**Kick-off: flying finger spinner**

Our customer is a toy brand that supplies supermarket chains and reopens its prices every year. It wants a flying finger spinner: a small powered top that a child holds between finger and thumb, flicks into a spin and lets go, so that it hovers by itself. It isn't steered. We plan for 300,000 a year. This is a cheap product, and every piece and every minute of assembly will come up in the price talks.

What it must do:

- Be no more than 90 mm across and 45 mm high, so that it suits a child's hand, and weigh no more than 22 g.
- Spin freely while held. The hand pinches it with up to 30 N, as much as 3 mm off centre.
- Start at a flick and stop when caught. It also needs an on/off switch.
- Hover for six minutes on a built-in rechargeable supply of 3.7 V, drawing 3.9 W.
- Recharge within 45 minutes from the micro-USB cable in the box.
- Show a light in flight, and a sign that it is charging.

It is used indoors by children of eight and over, in all the ways children use things. Falls of 1 m onto a hard floor are everyday events. Fingers must be kept from moving parts that could hurt them, and a finger pushing on any guard with 15 N must not press it into those parts. The toy has to pass EN 71-1 and IEC 62115, and a child must not be able to reach the supply without tools.

How it flies, what it is made of and who makes it are open. Please come back with a layout, the numbers behind it and a plain list of what is met, missed or untested.

## Design

## What hovering asks of 3.9 W

At the 22 g limit the lift is 0.22 N. A propeller of 69.6 mm sweeps 0.0038 m², so the ideal power is 0.22 × √(0.22 / (2 × 1.2 × 0.0038)) ≈ 1.1 W. I expect about 1.9 W at the propeller's shaft (1.7 mN·m at some 10,900 rpm). A propeller this small turns perhaps 40% of that into lift, which carries about 18 g. So 18 g is my design mass, and 22 g is only the buyer's limit.

## Letting the body take the reaction

One propeller twists whatever drives it. Two opposed propellers would cancel the twist, but a second motor adds 2.65 g and more gears. Here the whole body is a cage that turns the other way, and its eight sloping vanes turn that motion into extra lift. The toy is a spinner anyway, so the reaction does useful work.

The fingers need something still to hold. Two caps sit on one 2 mm spindle through the middle, and the cage turns round it on two flanged bronze bushes. Motor, cell and board all turn with the cage, so there is no slip ring.

## A motor beside the spindle

The spindle takes the centre, so the motor stands beside it. A 7 × 16 mm coreless motor of 65,000 rpm at 3.7 V gives 3.7 / 6,807 = 0.54 mN·m per amp. Driving the propeller directly would take 1.7 / 0.54 = 3.1 A, more than the 3 A that the cell's protection allows. A 10-tooth pinion on a 34-tooth gear gives 3.4 to 1. At 1.15 A and 90% efficiency that is 0.54 × 1.15 × 3.4 × 0.9 = 1.9 mN·m, and I count on 1.7 after the motor's own friction.

Module 0.3 puts the centres at 0.3 × 44 / 2 = 6.6 mm. At the 3 A limit the gear carries about 4.8 mN·m, or 4.8 / 5.1 = 0.94 N on a tooth. With a tooth-form factor of about 0.3 that is 0.94 / (1.6 × 0.3 × 0.3) ≈ 7 MPa, which is light for acetal. The pinion is nylon, so that unlike plastics rub.

The gear and propeller run on the spindle by a plain 2.1 mm bore. The running tooth load of 0.33 N over 2 × 8 mm averages 0.02 MPa at about 1 m/s, so they need no ball bearings. Their lift passes through a steel washer and the spindle's collar into the lower bush, and so raises the cage.

## A pinch that misses the propeller

If the caps pressed on the bushes or the gear, a firm grip would stop the toy. Each cap therefore bottoms on an end of the spindle, and the 30 N runs from cap to cap through steel. With both fingers 3 mm off centre the spindle bends under 90 N·mm. At its 1.8 mm ends that is 157 MPa, plus 12 MPa of compression, which suits hardened 420 stainless steel. The gear keeps 0.35 mm of end play, and so does the spindle in its bushes.

The upper cap's skirt clears the hub lid by 1.15 mm, and its ribs clear it by 0.65 mm near the centre. The end play can take 0.35 mm of either. Both caps are ABS, which is stiffer than the cage's PP.

## Filling the hub without unbalancing it

The motor's 2.65 g at 6.6 mm faces the cell's 3.0 g at 6.0 mm: 17.5 against 18.0 g·mm. Three small pads under the rim answer the light strip and the charging socket.

A crescent-shaped board lies over the cell and round the motor. The switch and the micro-USB socket hang from it into notches of the hub's wall. A motion sensor feels the flick, and the controller cuts the motor when the cage is caught or the propeller jams. The light strip shows red while charging. It sits beside a vane on two pegs whose ends are melted over, because PP takes glue badly.

Seven leads of 0.6 mm are soldered without plugs, which saves mass and cost. They are long enough to solder with the board held outside the hub, and then fold down beside the motor. Air enters by two slots in the lid, passes the motor and leaves by the window for the light leads.

## Guards that still let air through

Closely spaced bars stop fingers but also stop air. Above, five rings cross the vanes. Below are four rings and sixteen curved ribs, 2.7 mm deep against a finger and only 1.0 mm wide, tapering to 0.6 mm at both edges. The lower guard's middle is open, so it passes over the lower cap in assembly and leaves the outflow clear.

The openings set the number of rings. Three above and two below would leave up to 8 mm, where a small fingertip can get in, and the motor cut-off may act too late to protect it. With five and four, no two rings are more than 4.8 mm apart. The lower cap is 33 mm across for the same reason: at 28 mm it would leave 7 mm to the inner ring, and at 33 mm it leaves 4.5 mm.

The price is in the lift. The four further rings put about 720 mm² into air moving at some 5 m/s, and 0.5 × 1.2 × 5² × 0.00072 ≈ 0.011 N, or 1.1 g, is lost.

The propeller's blades are 2.0 mm thick at the root and 0.85 mm at the tip. They rise outward, and spinning pulls them flatter. I expect the tips to sink about 1 mm, out of roughly 2.5 mm above the guard.

## Shapes for 300,000 sets

At this volume the eight plastic pieces are injection moulded. PP suits the shells and the propeller because it is light and survives bending. The cage's latch arms are 0.7 mm thick and bend 0.45 mm over the 2.7 mm below their tabs, a strain of 1.5 × 0.7 × 0.45 / 2.7² = 6.5%. PP should stand that a few times, but the latches are to be tested.

The upper shell combines hub, vanes, rings and rim in one piece. Separate vanes would need simpler moulds but eight more joints. Only this shell needs slides, four of them, for the latch barbs. The lower shell's slots open upward and its latch pockets downward, so it needs none.

The spindle is headed from wire, which forms the collar without cutting it from thicker bar. Its ends are knurled, and the running lengths are ground after hardening.

## Building it, and opening it again

The lower bush, the motor with its pinion and the light strip go into the upper shell, then the cell with a foam pad. The soldered board follows, and the lid with the upper bush is held by three screws. The spindle comes up from below and takes the upper cap. Washer, gear with propeller, second washer and lower cap follow. The lower shell snaps on, and four screws lock it.

Those four screws and the latches also let an adult open the cage to clear out hair. The lid's screws lie under the pressed cap, so the cell is out of a child's reach, but it can't be replaced either.

## Check against the brief

- **Size:** met across, at 81.3 mm over the rim's screw bosses. The height is 40 mm now and about 44 mm with the larger cell, to be checked against the 45 mm allowed.
- **Mass:** missed on paper. The design mass is 18 g; adding up pieces and leads comes nearer 20.9 g, 1.3 g of it in the four further rings. The larger cell and its taller hub add some 0.9 and 0.4 g: 22.2 g in all. The lighter build that hovering needs must bring this under 22 g, and it must be weighed.
- **Hover at 3.9 W:** missed on paper, and to be tested. At 90% duty the motor takes 1.15 × 0.9 × 3.7 = 3.8 W and the lights 0.1 W. That carries about 18 g, or 17 g after the further rings' drag, so 20.9 g would take more. Fully on, I estimate 21 g of lift at 3.7 V and 19 g at 3.5 V, less than the 22.2 g of the toy with its larger cell. Before release it must hover at 3.9 W with that cell aboard, which takes a lighter build and a more efficient propeller. Even a toy of 20 g asks for 21.1 g of lift with that drag. The ideal power is then 0.99 W, so the propeller must turn 0.99 / 1.9 = 52% of its shaft power into lift instead of 40%, which is still to be shown.
- **Six minutes:** missed. 0.1 Ah × 3.7 V / 3.9 W is 5.7 minutes at best, and lift runs out before the cell is empty. A larger cell would add mass. One is needed all the same, giving 3.9 × 0.1 / 3.7 = 0.105 Ah before the lift fails: about 130 mAh if four fifths of it is usable, though discharge tests must set its size. The present cell fills its bay, so the hub must grow about 4 mm taller and the cage be balanced afresh.
- **Charging in 45 minutes:** met on paper. 100 mAh at 0.25 A takes 24 minutes, about half an hour with the slower finish. A 130 mAh cell would take about 39 minutes, to be timed once it is chosen.
- **30 N pinch:** met for the spindle: 157 + 12 = 169 MPa, where hardened 420 yields above 1,000 MPa. The upper cap should sag about 0.3 mm, and under its ribs only 0.65 − 0.35 = 0.3 mm may be left. The sag there must be worked out, and the ribs cut back if they would touch. Both caps, and free spin under the full pinch, are to be tested.
- **Flick start, catch stop, switch and lights:** provided; the sensing is to be tested.
- **1 m falls:** missed on paper, and to be tested. At 22 g the energy is 0.022 × 9.81 × 1 = 0.22 J; stopped within 1 mm, that averages 220 N. It passes through the lower cap and the lower bush, or through the upper ones if the toy lands on its head. Hard falls would roughen ball bearings of this size; the bronze bushes have no balls to dent, and carry little in use. Each rests on its flange and its inner end, together about 11 mm² of plastic, which makes 220 / 11 = 20 MPa. The peak can be twice that and PP yields near 30 MPa, so the lower bush needs a wider flange. A slanting fall on the lower cap's rim also bends the spindle, and the cap's 33 mm give it more leverage: 220 N at 16.5 mm is 3,630 N·mm, or some 4,600 MPa in 2 mm of steel. That is far beyond hardened 420, so the cap must give several millimetres or the spindle be thicker.
- **Finger safety:** met on paper for the propeller, with every gap under 5 mm. The widest are 22.3 − 16.6 − 0.9 = 4.8 mm between two rings above, and 4.8 mm within the lower cap. Between that cap and the guard are 21.0 − 16.5 = 4.5 mm. A probe of a child's finger must still confirm it. The cage itself turns at up to 1,800 rpm, with six fins and the rim in reach. That their blow is harmless isn't shown; it must be measured, and the edges softened or the cage slowed if it hurts.
- **15 N on a guard:** to be tested. I estimate about 20 N for the lower one, which must hold with the blades sunk by 1 mm. The upper one is still to be worked out.
- **EN 71-1 and IEC 62115:** to be tested. Tools are needed to reach the cell.
- **Price:** not costed. The price talks need quotes for the pieces and a timed assembly.

The model that follows doesn't have the larger cell with its taller hub, the lighter build, the better propeller, the lower bush's wider flange, or the springier lower cap or thicker spindle yet. They hold up its release.

design.py (build123d, millimetres) builds the pieces and their assembly, and ends with product, the parts list, where each made piece names the folder of its shop programs. Its other words: bodies: what moves as one, the first standing still; joins: how the copies of a body hold; joints: a tree, each at 0 in the pose drawn; couples: gears, screws, belts and cables; cables: drawn only; order: each copy with the way it comes from, and how far; show: about six seconds of the product at work; yearly: how many are made in a year; spec: the ratings, loads, sizes and flows of such a product; drives: what moves each axis; balances: it walks, flies, swims or balances. Part 1 of 2:

FILE: design.py
"""Flying finger spinner: one geared motor turns a propeller one way and the vaned cage the other, between two finger caps."""
import functools
import math

from build123d import *


# ---- Rim. The pieces on the centre line are built at their true heights above the floor.
RIM_R = 40.0
RIM_WALL = 1.0
SEAM_Z = 15.1  # where the two shells meet
LEDGE_Z = 17.0
LEDGE_UNDER_Z = 16.2
CROWN_R, CROWN_WALL, CROWN_Z = 37.2, 0.9, 19.1  # the raised ring in which the vanes end
BAND_Z, LIP_Z = 11.4, 10.0  # foot of the slotted band, and of the lip under it
SLOT_Z, SLOT_FROM, SLOT_TO = 13.4, 8.0, 36.5  # the slots' sill, and their ends in degrees from a latch
LATCHES = 4
LATCH_W, LATCH_PLAY, LATCH_R = 3.5, 0.15, 40.3
TAB_Z, TAB_TOP_Z, NOTCH_Z = 14.0, 17.2, 13.5
ARM_R, ARM_T, BARB, BARB_Z, ARM_END_Z = 38.85, 0.7, 0.5, 11.3, 10.2  # catch behind each tab
RIM_SCREW_R, RIM_SCREW_AT, RIM_SEAT_Z = 38.6, 45, 16.0
RIM_BOSS_D, LOW_BOSS_D, LOW_BOSS_Z = 4.1, 3.5, 10.6

# ---- Screws: thread-forming, so the plastic locks them
RIM_SCREW_D, RIM_SCREW_L, RIM_PITCH, RIM_HEAD_D, RIM_HEAD_H = 1.4, 4, 0.45, 2.3, 0.8
PILOT_D, CLEAR_D, COUNTERBORE_D = 1.1, 1.55, 2.5
LID_SCREW_D, LID_SCREW_L, LID_PITCH, LID_HEAD_D, LID_HEAD_H = 1.2, 4, 0.4, 2.0, 0.5
LID_PILOT_D, LID_CLEAR_D, LID_COUNTERBORE_D = 0.95, 1.35, 2.2

# ---- Upper cage
DOME_Z, DOME_FROM_R, DOME_RADIUS = 27.6, 13.5, 37.6  # the ribs' tops lie on this arc
GUARD_RINGS = (16.6, 22.3, 25.9, 29.5, 33.5)  # no gap reaches 5 mm, here or below
RING_W, RING_H, RING_PROUD = 0.9, 1.05, 0.1
VANES, RIB_W, RIB_LAND, VANE_T, VANE_EDGE = 8, 0.9, 0.5, 0.75, 0.7
VANE_ROWS = (  # distance out, sweep of the rib; width, depth and camber of the plate before it is trimmed. Outside its steep root it is hollow underneath, and lifts.
    (12.85, 0.3, 7.8, 10.0, -0.11), (17.0, 0.3, 7.8, 10.0, -0.04), (21.0, 0.35, 7.6, 9.7, 0.05), (25.0, 0.6, 7.4, 8.8, 0.08),
    (29.0, 1.2, 7.0, 7.5, 0.08), (33.0, 2.2, 6.4, 5.5, 0.07), (37.45, 3.6, 5.6, 2.5, 0.04))
NECK_W, SHOULDER_ROUND, VANE_DRAFT = 2.8, 1.6, 2  # a vane's narrow root, and the corner where it widens
TRAILING_EDGE = ((18.2, -7.1), (28.0, -6.1), (38.5, -1.1))
FIN_ANGLES = (0, 45, 135, 180, 225, 315)
FIN_EDGE = ((13.4, 35.1), (14.4, 34.2), (15.1, 32.0), (15.5, 29.4), (16.4, 27.5))
FIN_ROOT_T, FIN_TIP_T = 0.86, 0.7
BALANCE_PADS = ((290, 20), (320, 34), (7, 33))  # under the ledge, against the weight of light strip and socket: start and length in degrees
BALANCE_R, BALANCE_Z = 37.3, 15.2

# ---- Hub. Angles inside it count from the motor.
HUB_TOP_Z, FLOOR_Z, FLOOR_T = 35.25, 16.5, 1.0
HUB_R, HUB_TOP_R, HUB_FOOT_R = 13.65, 13.5, 13.35
BORE_TOP_R, BORE_FOOT_R = 12.7, 12.48
MOTOR_AT = 217  # degrees from +x
SWITCH_AT, USB_AT, LEAD_WINDOW_AT = 60, -58.5, -69  # the socket lies midway between two fins
SWITCH_NOTCH_W, SWITCH_NOTCH_Z = 4.4, 31.25
USB_NOTCH_W, USB_NOTCH_Z = 7.9, 30.7
LEAD_WINDOW_W, LEAD_WINDOW_R, LEAD_WINDOW_Z, LEAD_WINDOW_ROUND = 4.2, 11.8, 25.5, 1.2  # open through the floor, so that it needs no slide
FLOOR_VENT_AT, FLOOR_VENT_R, FLOOR_VENT_W, FLOOR_VENT_L = 97, 11.4, 1.3, 2.2
EJECTOR_MARKS, MARK_DEPTH = ((10.8, 71, 3.6), (10.8, 176, 3.6), (10.8, -88, 3.6), (4.3, 90, 2.8), (4.3, -90, 2.8)), 0.1  # under the floor: radius, angle, diameter
POST_ANGLES, POST_R, POST_D, POST_Z = (0, 113, -113), 11.5, 2.6, 34.2  # the cell stands between the last two
PILOT_DEPTH, POST_CORE_Z, POST_RING_H = 3.9, 29.3, 0.25
LEDGE_RIBS, LEDGE_RIB_R = (24, -24), 11.7  # with the cell's two ribs they carry the board
SOCKET_H, SOCKET_GRIP, SOCKET_WALL, PINION_HOLE_D = 8, 2.8, 0.8, 4.6
SOCKET_RELIEF, SOCKET_GAP = 0.12, 4.6  # above its seat the socket is three fingers, with air between them
CRUSH_RIBS, CRUSH_RIB_R, CRUSH = 3, 0.3, 0.12  # one on each finger; they grip the motor by this much on its diameter
GEAR_GUARD_R, GEAR_GUARD_H, GEAR_GUARD_ARC = 7.0, 1.0, 230
WALL, ROOT_ROUND, FIT = 0.8, 0.35, 0.1
LID_TOP_Z, LID_T, LID_R = 35.65, 0.95, 12.65  # it lies in the hub's mouth
LID_Z, LID_SEAT_Z = LID_TOP_Z - LID_T, LID_TOP_Z - LID_HEAD_H
LID_RIBS, LID_CRUSH, LID_PAD_D = 6, 0.06, 3.8  # ribs on its edge centre it without play
VENTS, VENT_PITCH, VENT_W, VENT_L = 2, 3.2, 2.0, 6.4  # in the lid, over the motor

LOW_RIBS, LOW_RINGS = 16, (21.5, 26.0, 30.5, 35.0)
LOW_RIB_W, LOW_EDGE_W, LOW_T, LOW_LAND = 1.0, 0.6, 2.7, 0.5  # the bars are deep against a finger, and taper to both edges against the propeller's wind
LOW_DOME = ((21.0, 4.0), (30.5, 6.1), (39.5, 11.2))  # through the bars' middles
LOW_RIB_LINE = ((21.5, 0.0), (30.5, 0.3), (39.3, 3.0))

# ---- Finger caps
HEIGHT = 40.0
CAP_R, CAP_Z, CAP_T = 12.4, 36.8, 1.0
DISH_Z, DISH_FLAT_R, DISH_R, VENT_D = 38.8, 3.4, 9.2, 0.9
CAP_SLOTS, CAP_SPOKE_W, CAP_SPOKES = ((4.0, 5.7), (6.8, 8.1), (9.1, 11.0)), 3.2, (45, -45)
CAP_BOSS_D, CAP_RIB_W, CAP_RIB_Z = 3.7, 1.5, 36.3  # a rib under each spoke keeps the skirt off the lid in a pinch
FOOT_R, FOOT_H, FOOT_RING_R, FOOT_DISC_R, FOOT_SPOKES, FOOT_SPOKE_W = 16.5, 3.5, 9.8, 4.5, 8, 1.2  # lower cap
FOOT_DISH, FOOT_BOSS_D = 0.8, 4.4  # the dish centres the finger, and the spokes spring in a landing
FOOT_RIB_W, FOOT_RIB_ROOT_Z, FOOT_RIB_END_Z = 1.1, 5.0, 1.8  # behind each spoke

# ---- Spindle and bearings
SPINDLE_D, KNURL_D, CAP_PRESS = 2.0, 1.8, 0.02  # the knurls' crests rise to 1.92 and are not drawn
SPINDLE_FOOT_Z, SPINDLE_TOP_Z = 1.7, 37.9
LOW_KNURL_Z, HIGH_KNURL_Z = 4.2, 34.1  # the lower cap also grips the full diameter above its knurl
COLLAR_D, COLLAR_T = 3.4, 0.6
BEARING_D, BEARING_W, BEARING_BORE, SHOULDER_D = 4.0, 2.0, 2.05, 2.4  # bronze bushes
FLANGE_D, FLANGE_T, FLANGE_SEAT_R = 4.6, 0.4, 2.35  # the flanges face outward, and lie flush
SEAT_D = BEARING_D - 0.04
TOP_BEARING_Z = 31.7
WASHER_D, WASHER_BORE, WASHER_T = 5.0, 2.2, 0.3  # M2 washer; the lower one also keeps the propeller on its spigot
END_PLAY, SPINDLE_PLAY = 0.35, 0.35  # of the gear on the spindle, and of the spindle in its bearings

# ---- Drive
MOTOR_D, MOTOR_L, MOTOR_SHAFT_D, MOTOR_SHAFT_L, MOTOR_NOSE_D = 7, 16, 1.0, 4.5, 2.5
MODULE, PINION_TEETH, GEAR_TEETH, SHIFT, BACKLASH = 0.3, 10, 34, 0.35, 0.06
CENTRES = MODULE * (PINION_TEETH + GEAR_TEETH) / 2
MOTOR_Z = FLOOR_Z + FLOOR_T
PINION_Z, PINION_W = 13.2, 3.0
GEAR_TOP_Z = FLOOR_Z - COLLAR_T - WASHER_T - END_PLAY
GEAR_Z, GEAR_W, GEAR_BORE = 13.5, 1.6, SPINDLE_D + FIT
SLEEVE_D, SPIGOT_D, SPIGOT_FLATS, SPIGOT_Z = 4.8, 4.3, 3.7, 7.3
PROP_Z, PROP_HUB_H, PROP_HUB_D, PROP_PRESS = 7.6, 3.0, 6.4, 0.05
BLADES, BLADE_EDGE, BLADE_CAMBER = 3, 0.6, 0.06
BLADE_ROWS = (  # distance out, width in plan, blade angle, height of the chord's middle, thickness. The thick root keeps the spinning blade up, off the lower guard.
    (2.4, 3.8, 18, 9.1, 2.0), (6.0, 5.6, 22, 9.7, 2.0), (11.0, 9.0, 26, 10.3, 1.7), (17.0, 11.0, 24, 11.2, 1.2),
    (23.0, 10.5, 20, 11.9, 0.9), (29.0, 8.8, 17, 12.4, 0.85), (35.0, 5.8, 14, 12.9, 0.85))
BLADE_TIP_ROUND = 1.5
FOOT_BOSS_Z = SPIGOT_Z - WASHER_T

# ---- Electrics. Places are x toward the motor and y across, seen from above.
BOARD_R, BOARD_T = 12.4, 0.8
BOARD_Z = POST_Z - FIT - BOARD_T  # the lid stands on the posts, and keeps the board down without clamping it
BOARD_EYE_R, BOARD_GAP_R = 3.3, 3.9  # the crescent clears the lid's bearing boss and the motor
SWITCH_L, SWITCH_W, SWITCH_H, SWITCH_R = 8.6, 3.4, 2.4, 9.8
LEVER_W, LEVER_H, LEVER_OUT, LEVER_TRAVEL = 1.4, 1.4, 2.1, 2.0
SWITCH_PINS, PIN_HOLE_D, PIN_L = (-2, 0, 2), 0.8, 1.2
USB_W, USB_H, USB_DEEP, USB_MOUTH_R = 7.5, 2.45, 5.0, 13.1  # micro-USB B receptacle: mouth 6.9 x 1.85
USB_SHEET, USB_LEG_X, USB_LEG_BACK = 0.3, 3.3, 3.0
CELL_T, CELL_H, CELL_L, CELL_X = 6.5, 14, 17, -6.0  # pouch 651417; its bay is 18 long
TAPE_T, TAPE_L, TAPE_H, TAPE_Z = 1.4, 3.6, 9.0, 3.8  # its protection board and thermistor, folded onto the inner face and taped
PAD_T, PAD_W, PAD_L, PAD_X = 1.2, 3.0, 5.0, -6.9  # foam, squeezed a quarter by the controller; it holds the cell down and the board up
CELL_RIB_Y, CELL_RIB_H, CELL_STOP_Y, CELL_STOP_H, CELL_SWELL = 3.0, 9.0, 4.4, 3.5, 0.4
WIRE_D, WIRE_HOLE_D, WIRE_BEND = 0.6, 0.7, 2.0
CELL_LEADS = ((6.5, 2.1, 18.4), (5.4, 3.6, 21.0), (7.6, 2.8, 19.6))  # where each leaves the tape, its bend, and the lowest point of its fold
MOTOR_LEADS = ((46, 24.0, 0.8), (28, 20.0, 2.2))  # the way each leaves the motor, the lowest point of its fold, and how far that swings out
LIGHT_LEADS = (((4.3, -9.2), (0.6, -7.4)), ((3.0, -9.7), (-0.9, -8.3)))  # where each rises inside the window, and where it falls again
CELL_PADS = ((-1.7, 10.3), (-0.5, 8.1), (0.2, 10.9))  # plus, minus, thermistor
LIGHT_PADS = ((3.9, -4.4), (2.1, -4.2))
MOTOR_PADS = ((5.2, 5.1), (3.0, 4.4))
STRIP_VANE, STRIP_L, STRIP_W, STRIP_T, STRIP_Z = 135, 18.5, 3.6, 0.8, 18.8
STRIP_START, STRIP_TURN = (16.0, 2.2), 6  # along and across its vane; degrees off the vane
STRIP_PEGS, PEG_D, PEG_HOLE_D, PEG_POST_D, PEG_PROUD, STAKE_H = (6.2, 13.2), 1.1, 1.2, 1.9, 1.65, 0.45
STRIP_PADS = ((1.2, 0.7), (1.2, -0.7))

HUB = Rot(0, 0, MOTOR_AT)
BOARD_PLACE = HUB * Pos(0, 0, BOARD_Z + BOARD_T) * Rot(180, 0, 0)  # its parts face down
SWITCH_ON_BOARD = Rot(0, 0, 90 - SWITCH_AT) * Pos(0, -SWITCH_R, BOARD_T)
USB_ON_BOARD = Rot(0, 0, 90 - USB_AT) * Pos(0, -USB_MOUTH_R, BOARD_T)
POSTS = [Rot(0, 0, angle) * Pos(POST_R, 0) for angle in POST_ANGLES]
STRIP_PLACE = Rot(0, 0, STRIP_VANE) * Pos(*STRIP_START, STRIP_Z) * Rot(0, 0, STRIP_TURN)
UP = (Align.CENTER, Align.CENTER, Align.MIN)
DOWN = (Align.CENTER, Align.CENTER, Align.MAX)
OUT = (Align.MIN, Align.CENTER, Align.MIN)


def dome(r):
    """Height of the upper ribs at radius r."""
    return DOME_Z - DOME_RADIUS + math.sqrt(DOME_RADIUS**2 - max(r - DOME_FROM_R, 0) ** 2)


def turned(*points, roots=()):
    """A section of (radius, height) corners, to revolve about z; roots numbers the corners that are rounded."""
    with BuildSketch(Plane.XZ) as section:
        with BuildLine():
            Polyline(*points, close=True)
        make_face()
        if roots:
            fillet([section.vertices().sort_by_distance(points[k])[0] for k in roots], ROOT_ROUND)
    return section.sketch


def taper(d, height, degrees=1):
    """Radius at the far end of a drafted boss."""
    return d / 2 - height * math.tan(math.radians(degrees))


def vane_curve(row, share):
    """Start, middle and end of a vane's arc: share 0 is its underside, 1 its upper face."""
    out, sweep, wide, deep, camber = row
    top = dome(math.hypot(out, sweep))
    lead, trail = Vector(sweep - RIB_W / 2, top), Vector(sweep - wide, top - deep)
    below = (trail - lead).normalized().rotate(Axis.Z, 90)
    middle = (lead + trail) / 2 - below * camber * (trail - lead).length
    return lead + Vector(RIB_W, -RIB_LAND) * (1 - share), middle + below * VANE_T * (1 - share), trail + below * VANE_EDGE * (1 - share)


def vane_section(row):
    under, upper = vane_curve(row, 0), vane_curve(row, 1)
    with BuildSketch(Plane.YZ.offset(row[0])) as section:
        with BuildLine():
            ThreePointArc(*under)
            Line(under[2], upper[2])
            ThreePointArc(*upper[::-1])
            Polyline(upper[0], (under[0].X, upper[0].Y), under[0])
        make_face()
    return section.sketch


def over_arc(out, arc, z):
    """The section between an arc and the level z."""
    with BuildSketch(Plane.YZ.offset(out)) as section:
        with BuildLine():
            ThreePointArc(*arc)
            Polyline(arc[2], (arc[2].X, z), (arc[0].X, z), arc[0])
        make_face()
    return section.sketch


@functools.cache
def vane_outline():
    """A vane seen from above, as a drafted prism."""
    first, last = VANE_ROWS[0][0] - 1, TRAILING_EDGE[-1][0]
    with BuildPart() as prism:
        with BuildSketch(Plane.XY.offset(DOME_Z + 2)) as plan:
            with BuildLine():
                ThreePointArc(*TRAILING_EDGE)
                Polyline(TRAILING_EDGE[-1], (last, 6), (first, 6), (first, -NECK_W), (TRAILING_EDGE[0][0], -NECK_W), TRAILING_EDGE[0])
            make_face()
            fillet(plan.vertices().sort_by(Axis.Y)[0], SHOULDER_ROUND)
        face = plan.sketch.face()
        extrude(face if face.normal_at().Z < 0 else -face, DOME_Z + 2 - SEAM_Z, taper=VANE_DRAFT)
    return prism.part


@functools.cache
def over_vane(share):
    """The room above a vane, from a layer inside it up past the dome."""
    with BuildPart() as room:
        loft([over_arc(row[0], vane_curve(row, share), DOME_Z + 1) for row in VANE_ROWS])
    return room.part


@functools.cache
def vane():
    """One vane along +x, with the webs that carry the guard rings and the rim over it."""
    with BuildPart() as blade:
        for r, top in (*[(r, dome(r) - RING_H / 2) for r in GUARD_RINGS], (CROWN_R + CROWN_WALL / 2, CROWN_Z - 0.2)):
            half = RING_W / 2 + 0.02
            spread = half + 0.018 * (top - SEAM_Z)
            revolve(turned((r - half, top), (r + half, top), (r + spread, SEAM_Z), (r - spread, SEAM_Z)).rotate(Axis.Z, -45), Axis.Z, 90)
        add(over_vane(0.7), mode=Mode.INTERSECT)
        loft([vane_section(row) for row in VANE_ROWS])
        add(vane_outline(), mode=Mode.INTERSECT)
    return blade.part


@functools.cache
def fin():
    """A fin on the hub's wall, standing on a vane's rib."""
    sweep, foot = VANE_ROWS[0][1], DOME_Z - 0.5
    with BuildPart() as rib:
        with BuildSketch(Plane.XZ):
            with BuildLine():
                Spline(*FIN_EDGE)
                Polyline(FIN_EDGE[-1], (FIN_EDGE[-1][0], foot), (13, foot), (13, FIN_EDGE[0][1]), FIN_EDGE[0])
            make_face()
        extrude(amount=2, both=True)
        with BuildSketch(Plane.YZ):
            with Locations((sweep, foot - 0.1)):
                Trapezoid(FIN_ROOT_T, HUB_TOP_Z - foot, 90 - math.degrees(math.atan((FIN_ROOT_T - FIN_TIP_T) / 2 / (HUB_TOP_Z - foot))), align=(Align.CENTER, Align.MIN))
        extrude(amount=20, mode=Mode.INTERSECT)
    return rib.part


@functools.cache
def latch():
    """The tab that shows on the rim, and the barbed arm that hangs behind it."""
    back = ARM_R - ARM_T
    with BuildPart() as catch:
        with BuildSketch(Plane.XZ):
            with BuildLine():
                Polyline((back, ARM_END_Z), (ARM_R - 0.1, ARM_END_Z), (ARM_R + BARB, BARB_Z - 0.25), (ARM_R + BARB, BARB_Z), (ARM_R, BARB_Z), (ARM_R, TAB_Z), (LATCH_R - 0.05, TAB_Z),
                         (LATCH_R, LEDGE_UNDER_Z), (LATCH_R - 0.03, TAB_TOP_Z), (ARM_R - 0.3, TAB_TOP_Z + 0.3), (ARM_R - 0.5, CROWN_Z - 0.2), (back - 0.5, CROWN_Z - 0.2), (back - 0.1, LEDGE_UNDER_Z + 0.2), close=True)
            make_face()
        extrude(amount=LATCH_W, both=True)
        with BuildSketch(Plane.YZ):  # the sides are drafted from the parting line
            with BuildLine():
                side = [(LATCH_W / 2 - 0.15, ARM_END_Z - 1), (LATCH_W / 2, LEDGE_UNDER_Z), (LATCH_W / 2 - 0.06, CROWN_Z)]
                Polyline(*side, *[(-y, z) for y, z in side[::-1]], close=True)
            make_face()
        extrude(amount=LATCH_R + 1, dir=(1, 0, 0), mode=Mode.INTERSECT)
    return catch.part


@functools.cache
def underside_coring():
    """What is cut into the hub from below: the posts' cores, and the window for the light leads and the cooling air."""
    with BuildPart() as cores:
        with BuildSketch(HUB * Rot(0, 0, LEAD_WINDOW_AT) * Pos(0, 0, FLOOR_Z - 1)):
            with Locations((LEAD_WINDOW_R, 0)):
                Rectangle(2.8, LEAD_WINDOW_W, align=(Align.MIN, Align.CENTER))
        extrude(amount=LEAD_WINDOW_Z - FLOOR_Z + 1, taper=2)
        fillet(cores.edges().group_by(Axis.Z)[-1].sort_by(SortBy.LENGTH)[:2], LEAD_WINDOW_ROUND)
        with Locations(*[HUB * place * Pos(0, 0, FLOOR_Z - 1) for place in POSTS]):
            Cone(0.7, 0.55, POST_CORE_Z - FLOOR_Z + 1, align=UP)
    return cores.part


@functools.cache
def post():
    """A screw post that runs into the hub's wall."""
    foot = MOTOR_Z - 0.2
    with BuildPart() as pillar:
        for z, r in ((foot, POST_D / 2 + 0.21), (POST_Z, POST_D / 2)):
            with BuildSketch(Plane.XY.offset(z)):
                with BuildLine():
                    ThreePointArc((0, r), (-r, 0), (0, -r))
                    Polyline((0, -r), (BORE_TOP_R + 0.3 - POST_R, -r), (BORE_TOP_R + 0.3 - POST_R, r), (0, r))
                make_face()
        loft(ruled=True)
    return pillar.part


def wall_rib(*edge):
    """A rib on the hub's bore at +x, from the floor up to the board; edge: the (x, z) corners of its free edge."""
    foot = MOTOR_Z - 0.2
    with BuildPart() as rib:
        with BuildSketch(Plane.XZ):
            with BuildLine():
                Polyline((edge[0][0], foot), *edge[1:], (BORE_TOP_R + 0.1, BOARD_Z), (BORE_TOP_R + 0.1, foot), close=True)
            make_face()
        extrude(amount=1, both=True)
        with BuildSketch(Plane.YZ):
            with Locations((0, foot - 0.1)):
                Trapezoid(WALL + 0.3, BOARD_Z - foot + 0.2, 89.3, align=(Align.CENTER, Align.MIN))
        extrude(amount=HUB_R, mode=Mode.INTERSECT)
    return rib.part


@functools.cache
def motor_socket():
    """A seat, and three fingers above it; built on the motor's face."""
    r, outside = MOTOR_D / 2, MOTOR_D / 2 + SOCKET_WALL + SOCKET_RELIEF
    with BuildPart() as socket:
        revolve(turned((r - 0.2, -0.2), (outside + 0.1, -0.2), (outside, SOCKET_H), (r + 0.4, SOCKET_H), (r - 0.2, SOCKET_H - 1.2)), Axis.Z)
        with BuildSketch(Plane.XY.offset(SOCKET_GRIP + 0.7)):
            with PolarLocations(r, CRUSH_RIBS, 180):
                Rectangle(2.4, SOCKET_GAP)
        extrude(amount=SOCKET_H, taper=-1, mode=Mode.SUBTRACT)
    return socket.part


def wall_notch(angle, width, z):
    """The sill, at height z, of a notch in the hub's top edge, to extrude upward with a draft."""
    with BuildSketch(HUB * Rot(0, 0, angle) * Pos(HUB_R - 0.6, 0, z)) as sill:
        Rectangle(2.6, width)
    return sill.sketch


@functools.cache
def upper_shell_as_moulded():
    floor_top, seat_top = FLOOR_Z + FLOOR_T, FLOOR_Z + BEARING_W
    boss_r, inner = BEARING_D / 2 + WALL - FIT, RIM_R - RIM_WALL
    can, back = MOTOR_D / 2, CELL_T / 2 + CELL_SWELL - CELL_X
    with BuildPart() as shell:
        # hub cup, with the lower bearing's seat
        revolve(turned((FLANGE_SEAT_R, FLOOR_Z), (HUB_FOOT_R - 0.4, FLOOR_Z), (HUB_FOOT_R, FLOOR_Z + 0.4), (HUB_R, DOME_Z - 1), (HUB_R, DOME_Z + 0.2), (HUB_TOP_R, HUB_TOP_Z),
                       (BORE_TOP_R, HUB_TOP_Z), (BORE_FOOT_R, floor_top), (boss_r + 0.04, floor_top), (boss_r, seat_top + WALL), (SHOULDER_D / 2, seat_top + WALL),
                       (SHOULDER_D / 2, seat_top), (SEAT_D / 2, seat_top), (SEAT_D / 2, FLOOR_Z + FLANGE_T), (FLANGE_SEAT_R, FLOOR_Z + FLANGE_T), roots=(7,)), Axis.Z)
        # posts for the lid, and the motor's socket; its bore runs on past the post behind it
        with Locations(*[HUB * place for place in POSTS]):
            add(post())
            with Locations((0, 0, FLOOR_Z - POST_RING_H)):
                Cone(POST_D / 2 - 0.1, POST_D / 2 + 0.1, POST_RING_H + 0.05, align=UP)
        with Locations(HUB * Pos(CENTRES, 0, floor_top)):
            add(motor_socket())
            Cylinder(can - 0.04, SOCKET_GRIP, align=UP, mode=Mode.SUBTRACT)  # the seat has no draft
            with Locations((0, 0, SOCKET_GRIP)):
                Cone(can - 0.04, can + SOCKET_RELIEF, 0.5, align=UP, mode=Mode.SUBTRACT)
            with Locations((0, 0, SOCKET_GRIP + 0.5)):
                Cone(can + SOCKET_RELIEF, can + SOCKET_RELIEF + 0.18, MOTOR_L - 2, align=UP, mode=Mode.SUBTRACT)
            Cone(PINION_HOLE_D / 2 - 0.05, PINION_HOLE_D / 2 + 0.05, 3, mode=Mode.SUBTRACT)
            with PolarLocations(can - CRUSH / 2 + CRUSH_RIB_R, CRUSH_RIBS):
                Cone(CRUSH_RIB_R + 0.08, CRUSH_RIB_R, SOCKET_H - 1.4, align=UP)
                with Locations((0, 0, SOCKET_H - 1.4)):
                    Cone(CRUSH_RIB_R, CRUSH_RIB_R / 3, 0.6, align=UP)
        # the cell stands between two ribs on the wall and two stops beside the bearing; the board lies on these ribs and two more
        with Locations(*[HUB * Rot(0, 0, 180) * Pos(0, k * CELL_RIB_Y) for k in (-1, 1)]):
            add(wall_rib((back - 0.05, floor_top), (back + 0.08, floor_top + CELL_RIB_H - 2), (LEDGE_RIB_R - 0.5, floor_top + CELL_RIB_H), (LEDGE_RIB_R - 0.4, BOARD_Z)))
        with Locations(*[HUB * Rot(0, 0, angle) for angle in LEDGE_RIBS]):
            add(wall_rib((LEDGE_RIB_R - 0.2, floor_top), (LEDGE_RIB_R, BOARD_Z)))
        with BuildSketch(HUB * Pos(CELL_X + CELL_T / 2, 0, floor_top - 0.2)):
            with Locations((0, -CELL_STOP_Y), (0, CELL_STOP_Y)):
                Rectangle(WALL + 0.1, 2.2, align=(Align.MIN, Align.CENTER))
        extrude(amount=CELL_STOP_H, taper=0.8)
        # under the floor: the guard round the gear, a vent, and the ejectors' marks
        guard = turned((GEAR_GUARD_R - 0.4, FLOOR_Z - GEAR_GUARD_H), (GEAR_GUARD_R + 0.4, FLOOR_Z - GEAR_GUARD_H), (GEAR_GUARD_R + 0.45, FLOOR_Z + 0.1), (GEAR_GUARD_R - 0.45, FLOOR_Z + 0.1))
        revolve(guard.rotate(Axis.Z, MOTOR_AT + 180 - GEAR_GUARD_ARC / 2), Axis.Z, GEAR_GUARD_ARC)
        with BuildSketch(HUB * Rot(0, 0, FLOOR_VENT_AT) * Pos(FLOOR_VENT_R, 0, FLOOR_Z)):
            RectangleRounded(FLOOR_VENT_W, FLOOR_VENT_L, 0.25)
        extrude(amount=FLOOR_T + 0.2, mode=Mode.SUBTRACT)
        for r, angle, d in EJECTOR_MARKS:
            with Locations(HUB * Rot(0, 0, angle) * Pos(r, 0, FLOOR_Z)):
                Cylinder(d / 2, MARK_DEPTH, align=UP, mode=Mode.SUBTRACT)
        with Locations(*[HUB * place * Pos(0, 0, POST_Z) for place in POSTS]):
            Cone(LID_PILOT_D / 2 - 0.05, LID_PILOT_D / 2 + 0.04, PILOT_DEPTH, align=DOWN, mode=Mode.SUBTRACT)
        extrude(wall_notch(SWITCH_AT, SWITCH_NOTCH_W, SWITCH_NOTCH_Z), 5, taper=-1, mode=Mode.SUBTRACT)
        extrude(wall_notch(USB_AT, USB_NOTCH_W, USB_NOTCH_Z), 5, taper=-1, mode=Mode.SUBTRACT)
        add(underside_coring(), mode=Mode.SUBTRACT)
        # rim: raised ring, ledge and flange
        revolve(turned((CROWN_R + 0.06, LEDGE_UNDER_Z), (CROWN_R, CROWN_Z - 0.15), (CROWN_R + 0.15, CROWN_Z), (CROWN_R + CROWN_WALL - 0.15, CROWN_Z), (CROWN_R + CROWN_WALL, CROWN_Z - 0.15),
                       (CROWN_R + CROWN_WALL + 0.1, LEDGE_Z + 0.6), (CROWN_R + CROWN_WALL + 0.5, LEDGE_Z + 0.1), (RIM_R - 0.25, LEDGE_Z), (RIM_R - 0.02, LEDGE_Z - 0.25), (RIM_R, LEDGE_UNDER_Z),
                       (RIM_R - 0.05, SEAM_Z), (inner, SEAM_Z), (inner - 0.05, LEDGE_UNDER_Z)), Axis.Z)
        pad = turned((BALANCE_R, LEDGE_UNDER_Z + 0.1), (BALANCE_R + 0.1, BALANCE_Z), (inner + 0.2, BALANCE_Z), (inner + 0.2, LEDGE_UNDER_Z + 0.1))
        for start, arc in BALANCE_PADS:
            revolve(pad.rotate(Axis.Z, start), Axis.Z, arc)
        # vanes, guard rings and fins
        add([vane().rotate(Axis.Z, k * 360 / VANES, transform=True) for k in range(VANES)])
        for r in GUARD_RINGS:
            with BuildSketch(Plane.XZ) as ring:
                with BuildLine():
                    tops = [(r + k * RING_W / 2, dome(r + k * RING_W / 2) + RING_PROUD) for k in (-1, 1)]
                    Polyline(*tops, *[(x, z - RING_H) for x, z in tops[::-1]], close=True)
                make_face()
                fillet(ring.vertices().sort_by(Axis.Y)[-2:], 0.2)
            revolve(axis=Axis.Z)
        with Locations(*[Rot(0, 0, angle) for angle in FIN_ANGLES]):
            add(fin())
        # latches and screw bosses
        with PolarLocations(0, LATCHES):
            add(latch())
        with Locations((0, 0, SEAM_Z)):
            with PolarLocations(RIM_SCREW_R, LATCHES, RIM_SCREW_AT):
                Cone(RIM_BOSS_D / 2 - 0.08, RIM_BOSS_D / 2, LEDGE_UNDER_Z - SEAM_Z, align=UP)
                with Locations((0, 0, LEDGE_UNDER_Z - SEAM_Z)):
                    Cylinder(RIM_BOSS_D / 2, LEDGE_Z + 0.15 - LEDGE_UNDER_Z, align=UP)
                    Cylinder(RIM_BOSS_D / 2, CROWN_Z + 0.3 - LEDGE_UNDER_Z, 140, rotation=(0, 0, 110), align=(None, None, None))  # the ring bends round the screw
                Cylinder(CLEAR_D / 2, 4, mode=Mode.SUBTRACT)
                with Locations((0, 0, RIM_SEAT_Z - SEAM_Z)):
                    Cone(COUNTERBORE_D / 2, COUNTERBORE_D / 2 + 0.08, 5, align=UP, mode=Mode.SUBTRACT)
        # two pegs under the rings carry the light strip
        for along in STRIP_PEGS:
            spot = STRIP_PLACE * Pos(along, 0, STRIP_T)
            tall = dome(math.hypot(spot.position.X, spot.position.Y)) + 0.25 - spot.position.Z
            with Locations(spot):
                Cone(taper(PEG_POST_D, tall - 1.2), PEG_POST_D / 2, tall - 1.2, align=UP)
                with Locations((0, 0, tall)):
                    Cylinder(PEG_POST_D / 2, 1.2, align=DOWN)
                Cone(taper(PEG_D, STRIP_T + PEG_PROUD, 2), PEG_D / 2, STRIP_T + PEG_PROUD, align=DOWN)
    return shell.part


@functools.cache
def make_upper_shell():
    with BuildPart() as shell:
        add(upper_shell_as_moulded())
        # the pegs' ends are melted into heads behind the light strip
        with Locations(*[STRIP_PLACE * Pos(along, 0) for along in STRIP_PEGS]):
            Cylinder(PEG_D, PEG_PROUD + 0.1, align=DOWN, mode=Mode.SUBTRACT)
            Cylinder(PEG_POST_D / 2, STAKE_H, align=DOWN)
    return shell.part


@functools.cache
def latch_recess():
    """The pocket under each latch's bar, in which the barb lies."""
    with BuildPart() as recess:
        with Locations((ARM_R - 0.3, 0, LIP_Z - 1)):
            Box(BARB + 0.45, LATCH_W + 2 * LATCH_PLAY, BARB_Z + LATCH_PLAY - LIP_Z + 1, align=OUT)
    return recess.part


def on_arc(points, x):
    """The second coordinate at x of the arc through three points."""
    arc = Edge.make_three_point_arc(*points)
    return arc.arc_center.Y - math.sqrt(arc.radius**2 - (x - arc.arc_center.X) ** 2)


def guard_bar(plane, across, z, deep):
    """The section of a bar of the lower guard."""
    side = [(LOW_EDGE_W / 2, -deep / 2), (LOW_RIB_W / 2, -LOW_LAND), (LOW_RIB_W / 2, LOW_LAND), (LOW_EDGE_W / 2, deep / 2)]
    with BuildSketch(plane) as section:
        with BuildLine():
            Polyline(*[(across + u, z + v) for u, v in side], *[(across - u, z + v) for u, v in side[::-1]], close=True)
        make_face()
    return section.sketch


@functools.cache
def make_lower_shell():
    inner = RIM_R - RIM_WALL
    first, last = LOW_RIB_LINE[0][0], LOW_RIB_LINE[-1][0]
    line = [(x, on_arc(LOW_RIB_LINE, x)) for x in (first + (last - first) * k / 6 for k in range(7))]
    with BuildPart() as rib:
        loft([guard_bar(Plane.YZ.offset(x), y, on_arc(LOW_DOME, math.hypot(x, y)), LOW_T) for x, y in line])
    with BuildPart() as shell:
        # dished guard: four rings and curved ribs
        for r in LOW_RINGS:
            revolve(guard_bar(Plane.XZ, r, on_arc(LOW_DOME, r), LOW_T + 0.3), Axis.Z)
        with PolarLocations(0, LOW_RIBS):
            add(rib.part)
        # band and lip
        revolve(turned((inner - 0.1, LIP_Z - 0.05), (RIM_R - 0.35, LIP_Z - 0.05), (RIM_R - 0.15, LIP_Z + 0.2), (RIM_R - 0.12, BAND_Z), (RIM_R, BAND_Z), (RIM_R - 0.07, SEAM_Z), (inner, SEAM_Z), (inner - 0.1, BAND_Z)), Axis.Z)
        # eight slots, open upward: the upper shell closes them
        slot = turned((inner - 1, SLOT_Z), (RIM_R + 1, SLOT_Z), (RIM_R + 1, SEAM_Z + 1), (inner - 1, SEAM_Z + 1))
        for k in range(LATCHES):
            for start in (SLOT_FROM, -SLOT_TO):
                revolve(slot.rotate(Axis.Z, k * 360 / LATCHES + start), Axis.Z, SLOT_TO - SLOT_FROM, mode=Mode.SUBTRACT)
        # at each latch a pad, a notch for the tab and a pocket for the barb
        with Locations((0, 0, LIP_Z)):
            with PolarLocations(inner + 0.3, LATCHES):
                Box(LATCH_R - 0.1 - inner - 0.3, LATCH_W, NOTCH_Z - LIP_Z, align=OUT)
        with Locations((0, 0, NOTCH_Z)):
            with PolarLocations(inner - 1, LATCHES):
                Box(3, LATCH_W + 2 * LATCH_PLAY, 3, align=OUT, mode=Mode.SUBTRACT)
        with PolarLocations(0, LATCHES):
            add(latch_recess(), mode=Mode.SUBTRACT)
        # screw bosses
        with Locations((0, 0, BAND_Z)):
            with PolarLocations(RIM_SCREW_R, LATCHES, RIM_SCREW_AT):
                Cone(LOW_BOSS_D / 2 - 0.1, LOW_BOSS_D / 2, BAND_Z - LOW_BOSS_Z, align=DOWN)
                Cone(LOW_BOSS_D / 2, taper(LOW_BOSS_D, SEAM_Z - BAND_Z), SEAM_Z - BAND_Z, align=UP)
        with Locations((0, 0, SEAM_Z)):
            with PolarLocations(RIM_SCREW_R, LATCHES, RIM_SCREW_AT):
                Cone(PILOT_D / 2 - 0.05, PILOT_D / 2 + 0.03, RIM_SCREW_L - RIM_SEAT_Z + SEAM_Z + 0.5, align=DOWN, mode=Mode.SUBTRACT)
                Cone(PILOT_D / 2, PILOT_D / 2 + 0.2, 0.3, align=DOWN, mode=Mode.SUBTRACT)
    return shell.part


@functools.cache
def make_lid():
    boss_r, bore_r, foot, seat_top = BEARING_D / 2 + LID_T, FLANGE_SEAT_R, TOP_BEARING_Z - LID_T, TOP_BEARING_Z + BEARING_W
    with BuildPart() as lid:
        # plate, rim, and the upper bearing's seat
        revolve(turned((bore_r + 0.35, LID_TOP_Z), (LID_R - 0.15, LID_TOP_Z), (LID_R, LID_TOP_Z - 0.15), (LID_R, POST_Z + 0.3), (LID_R - 0.15, POST_Z), (LID_R - LID_T - 0.15, POST_Z), (LID_R - LID_T - 0.2, LID_Z),
                       (boss_r + 0.25, LID_Z), (boss_r + 0.2, seat_top + 0.4), (boss_r, seat_top), (boss_r - 0.03, foot + 0.6), (boss_r - 0.6, foot), (SHOULDER_D / 2, foot),
                       (SHOULDER_D / 2, TOP_BEARING_Z), (SEAT_D / 2, TOP_BEARING_Z), (SEAT_D / 2, seat_top - FLANGE_T), (bore_r, seat_top - FLANGE_T), (bore_r + 0.05, LID_TOP_Z - 0.3), roots=(7,)), Axis.Z)
        with Locations((0, 0, POST_Z + 0.4)):
            with PolarLocations(BORE_TOP_R + LID_CRUSH - CRUSH_RIB_R, LID_RIBS, 180 / LID_RIBS):
                Cylinder(CRUSH_RIB_R, HUB_TOP_Z - POST_Z - 0.4, align=UP)
                Cone(CRUSH_RIB_R / 3, CRUSH_RIB_R, 0.3, align=DOWN)
        # tongues close the notches over the switch and the socket
        tongue = turned((LID_R - 0.15, BOARD_Z), (HUB_TOP_R - 0.08, BOARD_Z), (HUB_TOP_R - 0.05, LID_Z + 0.1), (HUB_TOP_R - 0.07, LID_TOP_Z - 0.15), (HUB_TOP_R - 0.22, LID_TOP_Z),
                        (LID_R - 0.5, LID_TOP_Z), (LID_R - 0.5, POST_Z + 0.2), (LID_R - 0.15, POST_Z + 0.2))
        for angle, width in ((SWITCH_AT, SWITCH_NOTCH_W), (USB_AT, USB_NOTCH_W)):
            half = math.degrees(math.asin((width / 2 - FIT) / HUB_TOP_R))
            revolve(tongue.rotate(Axis.Z, angle - half), Axis.Z, 2 * half)
        # three pads stand on the posts; the screws and their heads lie in notches of the edge
        with BuildSketch(Plane.XY.offset(POST_Z)):
            with Locations(*POSTS):
                Circle(LID_PAD_D / 2)
            Circle(LID_R - 0.4, mode=Mode.INTERSECT)
        extrude(amount=LID_Z - POST_Z + 0.1)
        for z, width in ((LID_SEAT_Z, LID_COUNTERBORE_D), (POST_Z, LID_CLEAR_D)):
            with BuildSketch(Plane.XY.offset(z)):
                with Locations(*[place * Pos(1, 0) for place in POSTS]):
                    SlotCenterToCenter(2, width)
            extrude(amount=LID_TOP_Z - z, mode=Mode.SUBTRACT)
        # a finger keeps the motor down in its socket
        with Locations((CENTRES, -MOTOR_D / 2 + 0.3, MOTOR_Z + MOTOR_L + FIT)):
            Box(VENT_PITCH - VENT_W, 1.2, LID_Z + FIT - MOTOR_Z - MOTOR_L, align=UP)
        # cooling air comes in here under the cap, passes the motor and leaves by the light leads' window
        with BuildSketch(Plane.XY.offset(LID_TOP_Z)):
            with Locations((CENTRES, 0)):
                with GridLocations(VENT_PITCH, 0, VENTS, 1):
                    SlotOverall(VENT_L, VENT_W, rotation=90)
        extrude(amount=-LID_T, mode=Mode.SUBTRACT)
    return lid.part


@functools.cache
def make_upper_cap():
    boss_z, hole = TOP_BEARING_Z + BEARING_W + SPINDLE_PLAY, (KNURL_D - CAP_PRESS) / 2
    with BuildPart() as rib:
        with BuildSketch(Plane.XZ):
            with BuildLine():
                Polyline((CAP_BOSS_D / 2 - 0.3, CAP_RIB_Z), (DISH_FLAT_R, CAP_RIB_Z), (CAP_R - CAP_T / 2, CAP_Z + 0.3), (CAP_R - CAP_T / 2, HEIGHT - CAP_T / 2), (DISH_R, HEIGHT - CAP_T / 2),
                         ((DISH_FLAT_R + DISH_R) / 2, DISH_Z - 0.2), (CAP_BOSS_D / 2 - 0.3, DISH_Z - CAP_T / 2), close=True)
            make_face()
        extrude(amount=CAP_RIB_W / 2, both=True)
    with BuildPart() as cap:
        with BuildSketch(Plane.XZ) as section:
            with BuildLine():
                TangentArc((DISH_FLAT_R, DISH_Z), (DISH_R, HEIGHT), tangent=(1, 0))
                TangentArc((DISH_FLAT_R, DISH_Z - CAP_T), (DISH_R + 0.2, HEIGHT - CAP_T), tangent=(1, 0))
                Polyline((DISH_R, HEIGHT), (CAP_R - 0.05, HEIGHT), (CAP_R, CAP_Z), (CAP_R - CAP_T, CAP_Z), (CAP_R - CAP_T - 0.05, HEIGHT - CAP_T), (DISH_R + 0.2, HEIGHT - CAP_T))
                # boss: its nose meets the upper bush only, and the spindle's end stops on its floor
                Polyline((DISH_FLAT_R, DISH_Z - CAP_T), (CAP_BOSS_D / 2 + 0.5, DISH_Z - CAP_T), (CAP_BOSS_D / 2 + 0.3, CAP_RIB_Z - 0.1), (CAP_BOSS_D / 2, LID_TOP_Z + 0.2), (CAP_BOSS_D / 2 - 0.05, boss_z + 0.5),
                         (CAP_BOSS_D / 2 - 0.2, boss_z), (hole + 0.15, boss_z), (hole, boss_z + 0.3), (hole, SPINDLE_TOP_Z), (VENT_D / 2, SPINDLE_TOP_Z), (VENT_D / 2, DISH_Z), (DISH_FLAT_R, DISH_Z))
            make_face()
            fillet(section.vertices().group_by(Axis.Y)[-1].sort_by(Axis.X)[-1], 0.5)
            fillet(section.vertices().sort_by_distance((CAP_BOSS_D / 2 + 0.5, DISH_Z - CAP_T))[0], ROOT_ROUND)
        revolve(axis=Axis.Z)
        with BuildSketch(Plane.XY.offset(CAP_Z)) as slots:
            for inside, outside in CAP_SLOTS[::-1]:
                Circle(outside)
                Circle(inside, mode=Mode.SUBTRACT)
            for angle in CAP_SPOKES:
                Rectangle(2 * CAP_R, CAP_SPOKE_W, rotation=angle, mode=Mode.SUBTRACT)
            fillet(slots.vertices(), 0.25)
        extrude(amount=HEIGHT - CAP_Z + 1, mode=Mode.SUBTRACT)
        with PolarLocations(0, 2 * len(CAP_SPOKES), CAP_SPOKES[0]):
            add(rib.part)
    return cap.part


@functools.cache
def make_lower_cap():
    hole, mouth, rim = (KNURL_D - CAP_PRESS) / 2, (SPINDLE_D - CAP_PRESS) / 2, FOOT_R - CAP_T - 0.1
    with BuildPart() as rib:
        with BuildSketch(Plane.XZ):
            with BuildLine():
                Polyline((FOOT_BOSS_D / 2 - 0.4, FOOT_DISH + CAP_T / 2), (FOOT_DISC_R, FOOT_DISH + CAP_T / 2), (rim + 0.4, CAP_T / 2), (rim + 0.4, FOOT_RIB_END_Z), (FOOT_BOSS_D / 2 - 0.4, FOOT_RIB_ROOT_Z), close=True)
            make_face()
        extrude(amount=FOOT_RIB_W / 2, both=True)
    with BuildPart() as cap:
        with BuildSketch(Plane.XZ) as section:
            with BuildLine():
                # the boss takes the spindle from above, down to a floor through which its end shows
                Polyline((VENT_D / 2, FOOT_DISH), (FOOT_DISC_R - 0.5, FOOT_DISH), (rim - 0.5, 0), (FOOT_R, 0), (FOOT_R, CAP_T), (FOOT_R - 0.05, FOOT_H), (rim + 0.05, FOOT_H), (rim, CAP_T),
                         (FOOT_DISC_R - 0.5, FOOT_DISH + CAP_T), (FOOT_BOSS_D / 2 + 0.1, FOOT_DISH + CAP_T), (FOOT_BOSS_D / 2, FOOT_BOSS_Z), (mouth + 0.2, FOOT_BOSS_Z), (mouth, FOOT_BOSS_Z - 0.3),
                         (mouth, LOW_KNURL_Z + 0.15), (hole, LOW_KNURL_Z), (hole, SPINDLE_FOOT_Z), (VENT_D / 2, SPINDLE_FOOT_Z), close=True)
            make_face()
            fillet(section.vertices().group_by(Axis.Y)[0].sort_by(Axis.X)[-1], 0.4)
            fillet(section.vertices().sort_by_distance((FOOT_BOSS_D / 2, FOOT_DISH + CAP_T))[0], ROOT_ROUND)
        revolve(axis=Axis.Z)
        with BuildSketch() as wheel:
            Circle(rim - 0.2)
            Circle(FOOT_RING_R + FOOT_SPOKE_W / 2, mode=Mode.SUBTRACT)
            Circle(FOOT_RING_R - FOOT_SPOKE_W / 2)
            Circle(FOOT_DISC_R, mode=Mode.SUBTRACT)
            with PolarLocations(0, FOOT_SPOKES):
                Rectangle(FOOT_R, FOOT_SPOKE_W, align=(Align.MIN, Align.CENTER), mode=Mode.SUBTRACT)
            fillet(wheel.vertices(), 0.4)
        extrude(amount=FOOT_H, mode=Mode.SUBTRACT)
        with PolarLocations(0, FOOT_SPOKES):
            add(rib.part)
    return cap.part


def spindle_outline(r):
    """The spindle's (radius, height) corners, with its running lengths at radius r."""
    end, collar = KNURL_D / 2, FLOOR_Z - COLLAR_T
    step = 1.5 * (r - end)
    return [(0, SPINDLE_FOOT_Z), (end - 0.1, SPINDLE_FOOT_Z), (end, SPINDLE_FOOT_Z + 0.3), (end, LOW_KNURL_Z), (r, LOW_KNURL_Z + step), (r, collar), (COLLAR_D / 2, collar), (COLLAR_D / 2, FLOOR_Z),
            (r, FLOOR_Z), (r, HIGH_KNURL_Z - step), (end, HIGH_KNURL_Z), (end, SPINDLE_TOP_Z - 0.3), (end - 0.1, SPINDLE_TOP_Z), (0, SPINDLE_TOP_Z)]


@functools.cache
def make_spindle():
    with BuildPart() as spindle:
        revolve(turned(*spindle_outline(SPINDLE_D / 2)), Axis.Z)
    return spindle.part


def involute_wheel(teeth, shift, z, thinned=0):
    """Spur teeth of 20 degrees, with one tooth on +x."""
    pitch, pressure = MODULE * teeth / 2, math.radians(20)
    base, tip, root = pitch * math.cos(pressure), pitch + MODULE * (1 + shift), pitch - MODULE * (1.25 - shift)
    thick = MODULE * (math.pi / 2 + 2 * shift * math.tan(pressure)) - thinned

    def flank(r, side, k):
        roll = math.acos(min(base / r, 1))
        half = thick / (2 * pitch) + math.tan(pressure) - pressure - math.tan(roll) + roll
        return Vector(r, 0).rotate(Axis.Z, k * 360 / teeth + side * math.degrees(half))

    start = max(base, root)
    radii = [start + (tip - start) * s for s in (0, 0.15, 0.4, 0.7, 1)]
    with BuildSketch(Plane.XY.offset(z)) as wheel:
        with BuildLine():
            for k in range(teeth):
                for side in (-1, 1):
                    Spline(*[flank(r, side, k) for r in radii])
                    if root < base:
                        Line(flank(root, side, k), flank(base, side, k))
                RadiusArc(flank(tip, -1, k), flank(tip, 1, k), -tip)
                RadiusArc(flank(root, 1, k), flank(root, -1, k + 1), -root)
        make_face()
    return wheel.sketch


def double_flat(d, flats, z):
    with BuildSketch(Plane.XY.offset(z)) as section:
        Circle(d / 2)
        Rectangle(d + 1, flats, mode=Mode.INTERSECT)
    return section.sketch


@functools.cache
def make_gear():
    shoulder = PROP_Z + PROP_HUB_H
    with BuildPart() as gear:
        extrude(double_flat(SPIGOT_D, SPIGOT_FLATS, SPIGOT_Z), shoulder - SPIGOT_Z)
        revolve(turned((SPIGOT_FLATS / 2 - 0.2, SPIGOT_Z), (SPIGOT_D, SPIGOT_Z), (SPIGOT_D, SPIGOT_Z + 1)), Axis.Z, mode=Mode.SUBTRACT)  # lead-in
        extrude(involute_wheel(GEAR_TEETH, -SHIFT, GEAR_Z, BACKLASH), GEAR_W)
        revolve(turned((SLEEVE_D / 2, GEAR_Z + GEAR_W), (SLEEVE_D / 2, GEAR_Z + 1), (3.7, GEAR_Z + 1), (3.8, GEAR_Z + GEAR_W), roots=(1, 2)), Axis.Z, mode=Mode.SUBTRACT)  # web
        with Locations((0, 0, shoulder)):
            Cone(SLEEVE_D / 2 - 0.05, SLEEVE_D / 2, GEAR_Z - shoulder, align=UP)
        with Locations((0, 0, GEAR_TOP_Z)):
            Cylinder(SLEEVE_D / 2, GEAR_TOP_Z - GEAR_Z, align=DOWN)  # thrust face
        with Locations((0, 0, GEAR_TOP_Z)):
            CounterSinkHole(GEAR_BORE / 2, GEAR_BORE / 2 + 0.2, counter_sink_angle=60)
    return gear.part


@functools.cache
def make_pinion():
    with BuildPart() as pinion:
        extrude(involute_wheel(PINION_TEETH, SHIFT, 0), PINION_W)
        with Locations((0, 0, PINION_W)):
            CounterSinkHole(MOTOR_SHAFT_D / 2 - 0.015, MOTOR_SHAFT_D / 2 + 0.15, counter_sink_angle=60)
    return pinion.part


def blade_curve(row, share, margin=0.0):
    """A blade's arc from leading to trailing edge: share 0 is its underside, 1 its back. The leading edge is the clockwise one."""
    _, wide, angle, z, thick = row
    half = Vector(-1, math.tan(math.radians(angle))) * (wide / 2 + margin)
    edge = Vector(0, z + BLADE_EDGE * (share - 0.5))
    return edge + half, Vector(0, z + BLADE_CAMBER * wide + thick * (share - 0.5)), edge - half


def blade_section(row):
    under, back = blade_curve(row, 0), blade_curve(row, 1)
    with BuildSketch(Plane.YZ.offset(row[0])) as section:
        with BuildLine():
            ThreePointArc(*under)
            Line(under[2], back[2])
            ThreePointArc(*back[::-1])
            Line(back[0], under[0])
        make_face()
    return section.sketch

@functools.cache
def make_propeller():
    with BuildPart() as blade:
        loft([blade_section(row) for row in BLADE_ROWS])
        with BuildSketch():  # rounded tip
            with Locations((BLADE_ROWS[-1][0] - 0.2, 0)):
                RectangleRounded(40, BLADE_ROWS[-1][1] + 2 * BLADE_TIP_ROUND, 2 * BLADE_TIP_ROUND, align=(Align.MAX, Align.CENTER))
            Rectangle(2 * BLADE_ROWS[-2][0] + 2, 20)
        extrude(amount=HEIGHT, mode=Mode.INTERSECT)
    with BuildPart() as propeller:
        with Locations((0, 0, PROP_Z)):
            Cylinder(PROP_HUB_D / 2, PROP_HUB_H, align=UP)
        with PolarLocations(0, BLADES):
            add(blade.part)
        extrude(double_flat(SPIGOT_D - PROP_PRESS, SPIGOT_FLATS - PROP_PRESS, PROP_Z), PROP_HUB_H, mode=Mode.SUBTRACT)
    return propeller.part


def on_board(place, x, y=0):
    """Where a point of a part that sits at place lies on the board."""
    spot = (place * Pos(x, y)).position
    return spot.X, spot.Y


@functools.cache
def make_control_board():
    with BuildPart() as board:
        with BuildSketch() as outline:
            Circle(BOARD_R)
            Circle(BOARD_EYE_R, mode=Mode.SUBTRACT)
            with Locations((CENTRES + 5, 0)):
                SlotCenterToCenter(10, 2 * BOARD_GAP_R, mode=Mode.SUBTRACT)
            Rectangle(CENTRES, 2 * BOARD_EYE_R - 1, align=(Align.MIN, Align.CENTER), mode=Mode.SUBTRACT)
            with Locations(*[Rot(0, 0, -angle) * Pos(POST_R + 1, 0) for angle in POST_ANGLES]):
                SlotCenterToCenter(2, POST_D + 3 * FIT, mode=Mode.SUBTRACT)  # the posts pass here, and locate it
            with Locations(*[on_board(SWITCH_ON_BOARD, x) for x in SWITCH_PINS], *[on_board(USB_ON_BOARD, k * USB_LEG_X, USB_LEG_BACK) for k in (-1, 1)]):
                Circle(PIN_HOLE_D / 2, mode=Mode.SUBTRACT)
            with Locations(*[(x, -y) for x, y in CELL_PADS + LIGHT_PADS + MOTOR_PADS]):
                Circle(WIRE_HOLE_D / 2, mode=Mode.SUBTRACT)
        extrude(amount=BOARD_T)
    return board.part


@functools.cache
def make_light_strip():
    with BuildPart() as strip:
        with BuildSketch():
            RectangleRounded(STRIP_L, STRIP_W, 0.5, align=(Align.MIN, Align.CENTER))
            with Locations(*[(x, 0) for x in STRIP_PEGS]):
                Circle(PEG_HOLE_D / 2, mode=Mode.SUBTRACT)
            with Locations(*STRIP_PADS):
                Circle(WIRE_HOLE_D / 2, mode=Mode.SUBTRACT)
        extrude(amount=STRIP_T)
    return strip.part


@functools.cache
def make_cell_pad():
    with BuildPart() as pad:
        Box(PAD_W, PAD_L, PAD_T, align=UP)
    return pad.part


# ---- Bought parts

def make_motor_can():
    with BuildPart() as can:
        Cylinder(MOTOR_D / 2, MOTOR_L, align=DOWN)
        fillet(can.edges().group_by(Axis.Z)[-1], 0.4)
        Cylinder(MOTOR_NOSE_D / 2, 0.5, align=UP)
        with Locations((0, 0, -MOTOR_L)):
            Cylinder(MOTOR_D / 2 - 0.5, 0.8, mode=Mode.SUBTRACT)  # the rear cap lies 0.4 inside the rim
        with Locations((0, 0, 0.5)):
            Cylinder(MOTOR_SHAFT_D / 2 + 0.03, MOTOR_L - 2.4, align=DOWN, mode=Mode.SUBTRACT)
    return can.part


def make_motor_shaft():
    with BuildPart() as shaft:
        with Locations((0, 0, MOTOR_SHAFT_L)):
            Cylinder(MOTOR_SHAFT_D / 2, MOTOR_SHAFT_L + MOTOR_L - 3, align=DOWN)
        chamfer(shaft.edges().group_by(Axis.Z)[-1], 0.1)
    return shaft.part


def make_bush():
    with BuildPart() as bush:
        Cylinder(FLANGE_D / 2, FLANGE_T, align=UP)
        Cylinder(BEARING_D / 2, BEARING_W, align=UP)
        chamfer(bush.edges().group_by(Axis.Z)[-1], 0.1)
        Hole(BEARING_BORE / 2)
    return bush.part


def make_thrust_washer():
    with BuildPart() as washer:
        Cylinder(WASHER_D / 2, WASHER_T, align=UP)
        Hole(WASHER_BORE / 2)
    return washer.part


def screw(d, length, head_d, head_h):
    with BuildPart() as part:
        Cylinder(head_d / 2, head_h, align=UP)
        fillet(part.edges().group_by(Axis.Z)[-1], 0.35)
        Cylinder(d / 2, length, align=DOWN)
        chamfer(part.edges().group_by(Axis.Z)[0], 0.3)
        with Locations((0, 0, head_h)):
            for angle in (0, 90):
                Box(d - 0.1, 0.3, 2 * head_h - 0.5, rotation=(0, 0, angle), mode=Mode.SUBTRACT)  # cross recess
    return part.part


def make_rim_screw():
    return screw(RIM_SCREW_D, RIM_SCREW_L, RIM_HEAD_D, RIM_HEAD_H)


def make_lid_screw():
    return screw(LID_SCREW_D, LID_SCREW_L, LID_HEAD_D, LID_HEAD_H)


def make_cell():
    with BuildPart() as cell:
        Box(CELL_T, CELL_L, CELL_H, align=UP)
        fillet(cell.edges().filter_by(Axis.Y), 1.0)
        ends = cell.faces().sort_by(Axis.Y)
        fillet(ends[0].edges() + ends[-1].edges(), 0.8)
        with BuildSketch(Plane.XY.offset(TAPE_Z)):  # the protection board, under tape
            with Locations((CELL_T / 2 + TAPE_T, CELL_L / 2 - 0.1)):
                RectangleRounded(2 * TAPE_T, TAPE_L, 0.5, align=(Align.MAX, Align.MAX))
        extrude(amount=TAPE_H)
    return cell.part


def make_switch_body():
    with BuildPart() as body:
        Box(SWITCH_L, SWITCH_W, SWITCH_H, align=UP)
        with Locations((0, -SWITCH_W / 2, SWITCH_H / 2)):
            Box(LEVER_W + LEVER_TRAVEL + 0.04, 3, LEVER_H + 0.1, mode=Mode.SUBTRACT)
        with Locations(*[(x, 0) for x in SWITCH_PINS]):
            Cylinder(0.3, PIN_L, align=DOWN)
    return body.part


def make_switch_lever():
    with BuildPart() as lever:  # drawn at "on"
        with Locations((-LEVER_TRAVEL / 2, -SWITCH_W / 2 - LEVER_OUT, SWITCH_H / 2)):
            Box(LEVER_W, LEVER_OUT + 1.45, LEVER_H, align=(Align.CENTER, Align.MIN, Align.CENTER))
    return lever.part


def usb_outline(inset):
    w, low, high = USB_W / 2 - inset, inset, USB_H - inset
    with BuildSketch(Plane.XZ) as outline:
        with BuildLine():
            Polyline((-w + 0.8, low), (w - 0.8, low), (w, low + 0.8), (w, high), (-w, high), (-w, low + 0.8), close=True)
        make_face()
        fillet(outline.vertices(), 0.5 - inset)
    return outline.sketch


def make_usb_socket():
    with BuildPart() as socket:  # the mouth is at y = 0
        extrude(usb_outline(0), USB_DEEP, dir=(0, 1, 0))
        extrude(usb_outline(USB_SHEET), 3.6, dir=(0, 1, 0), mode=Mode.SUBTRACT)
        with Locations((0, 0.8, USB_H - 0.9)):
            Box(5.0, 3.0, 0.6, align=(Align.CENTER, Align.MIN, Align.CENTER))  # tongue
        with Locations(*[(k * USB_LEG_X, USB_LEG_BACK, 0.6) for k in (-1, 1)]):
            Cylinder(0.3, PIN_L + 0.6, align=DOWN)
    return socket.part


def hub(x, y, z):
    """A point or direction of the hub's frame, in the product's."""
    return [round(v, 3) for v in Vector(x, y, z).rotate(Axis.Z, MOTOR_AT)]


def strip(x, y, z):
    return [round(v, 3) for v in (STRIP_PLACE * Pos(x, y, z)).position]
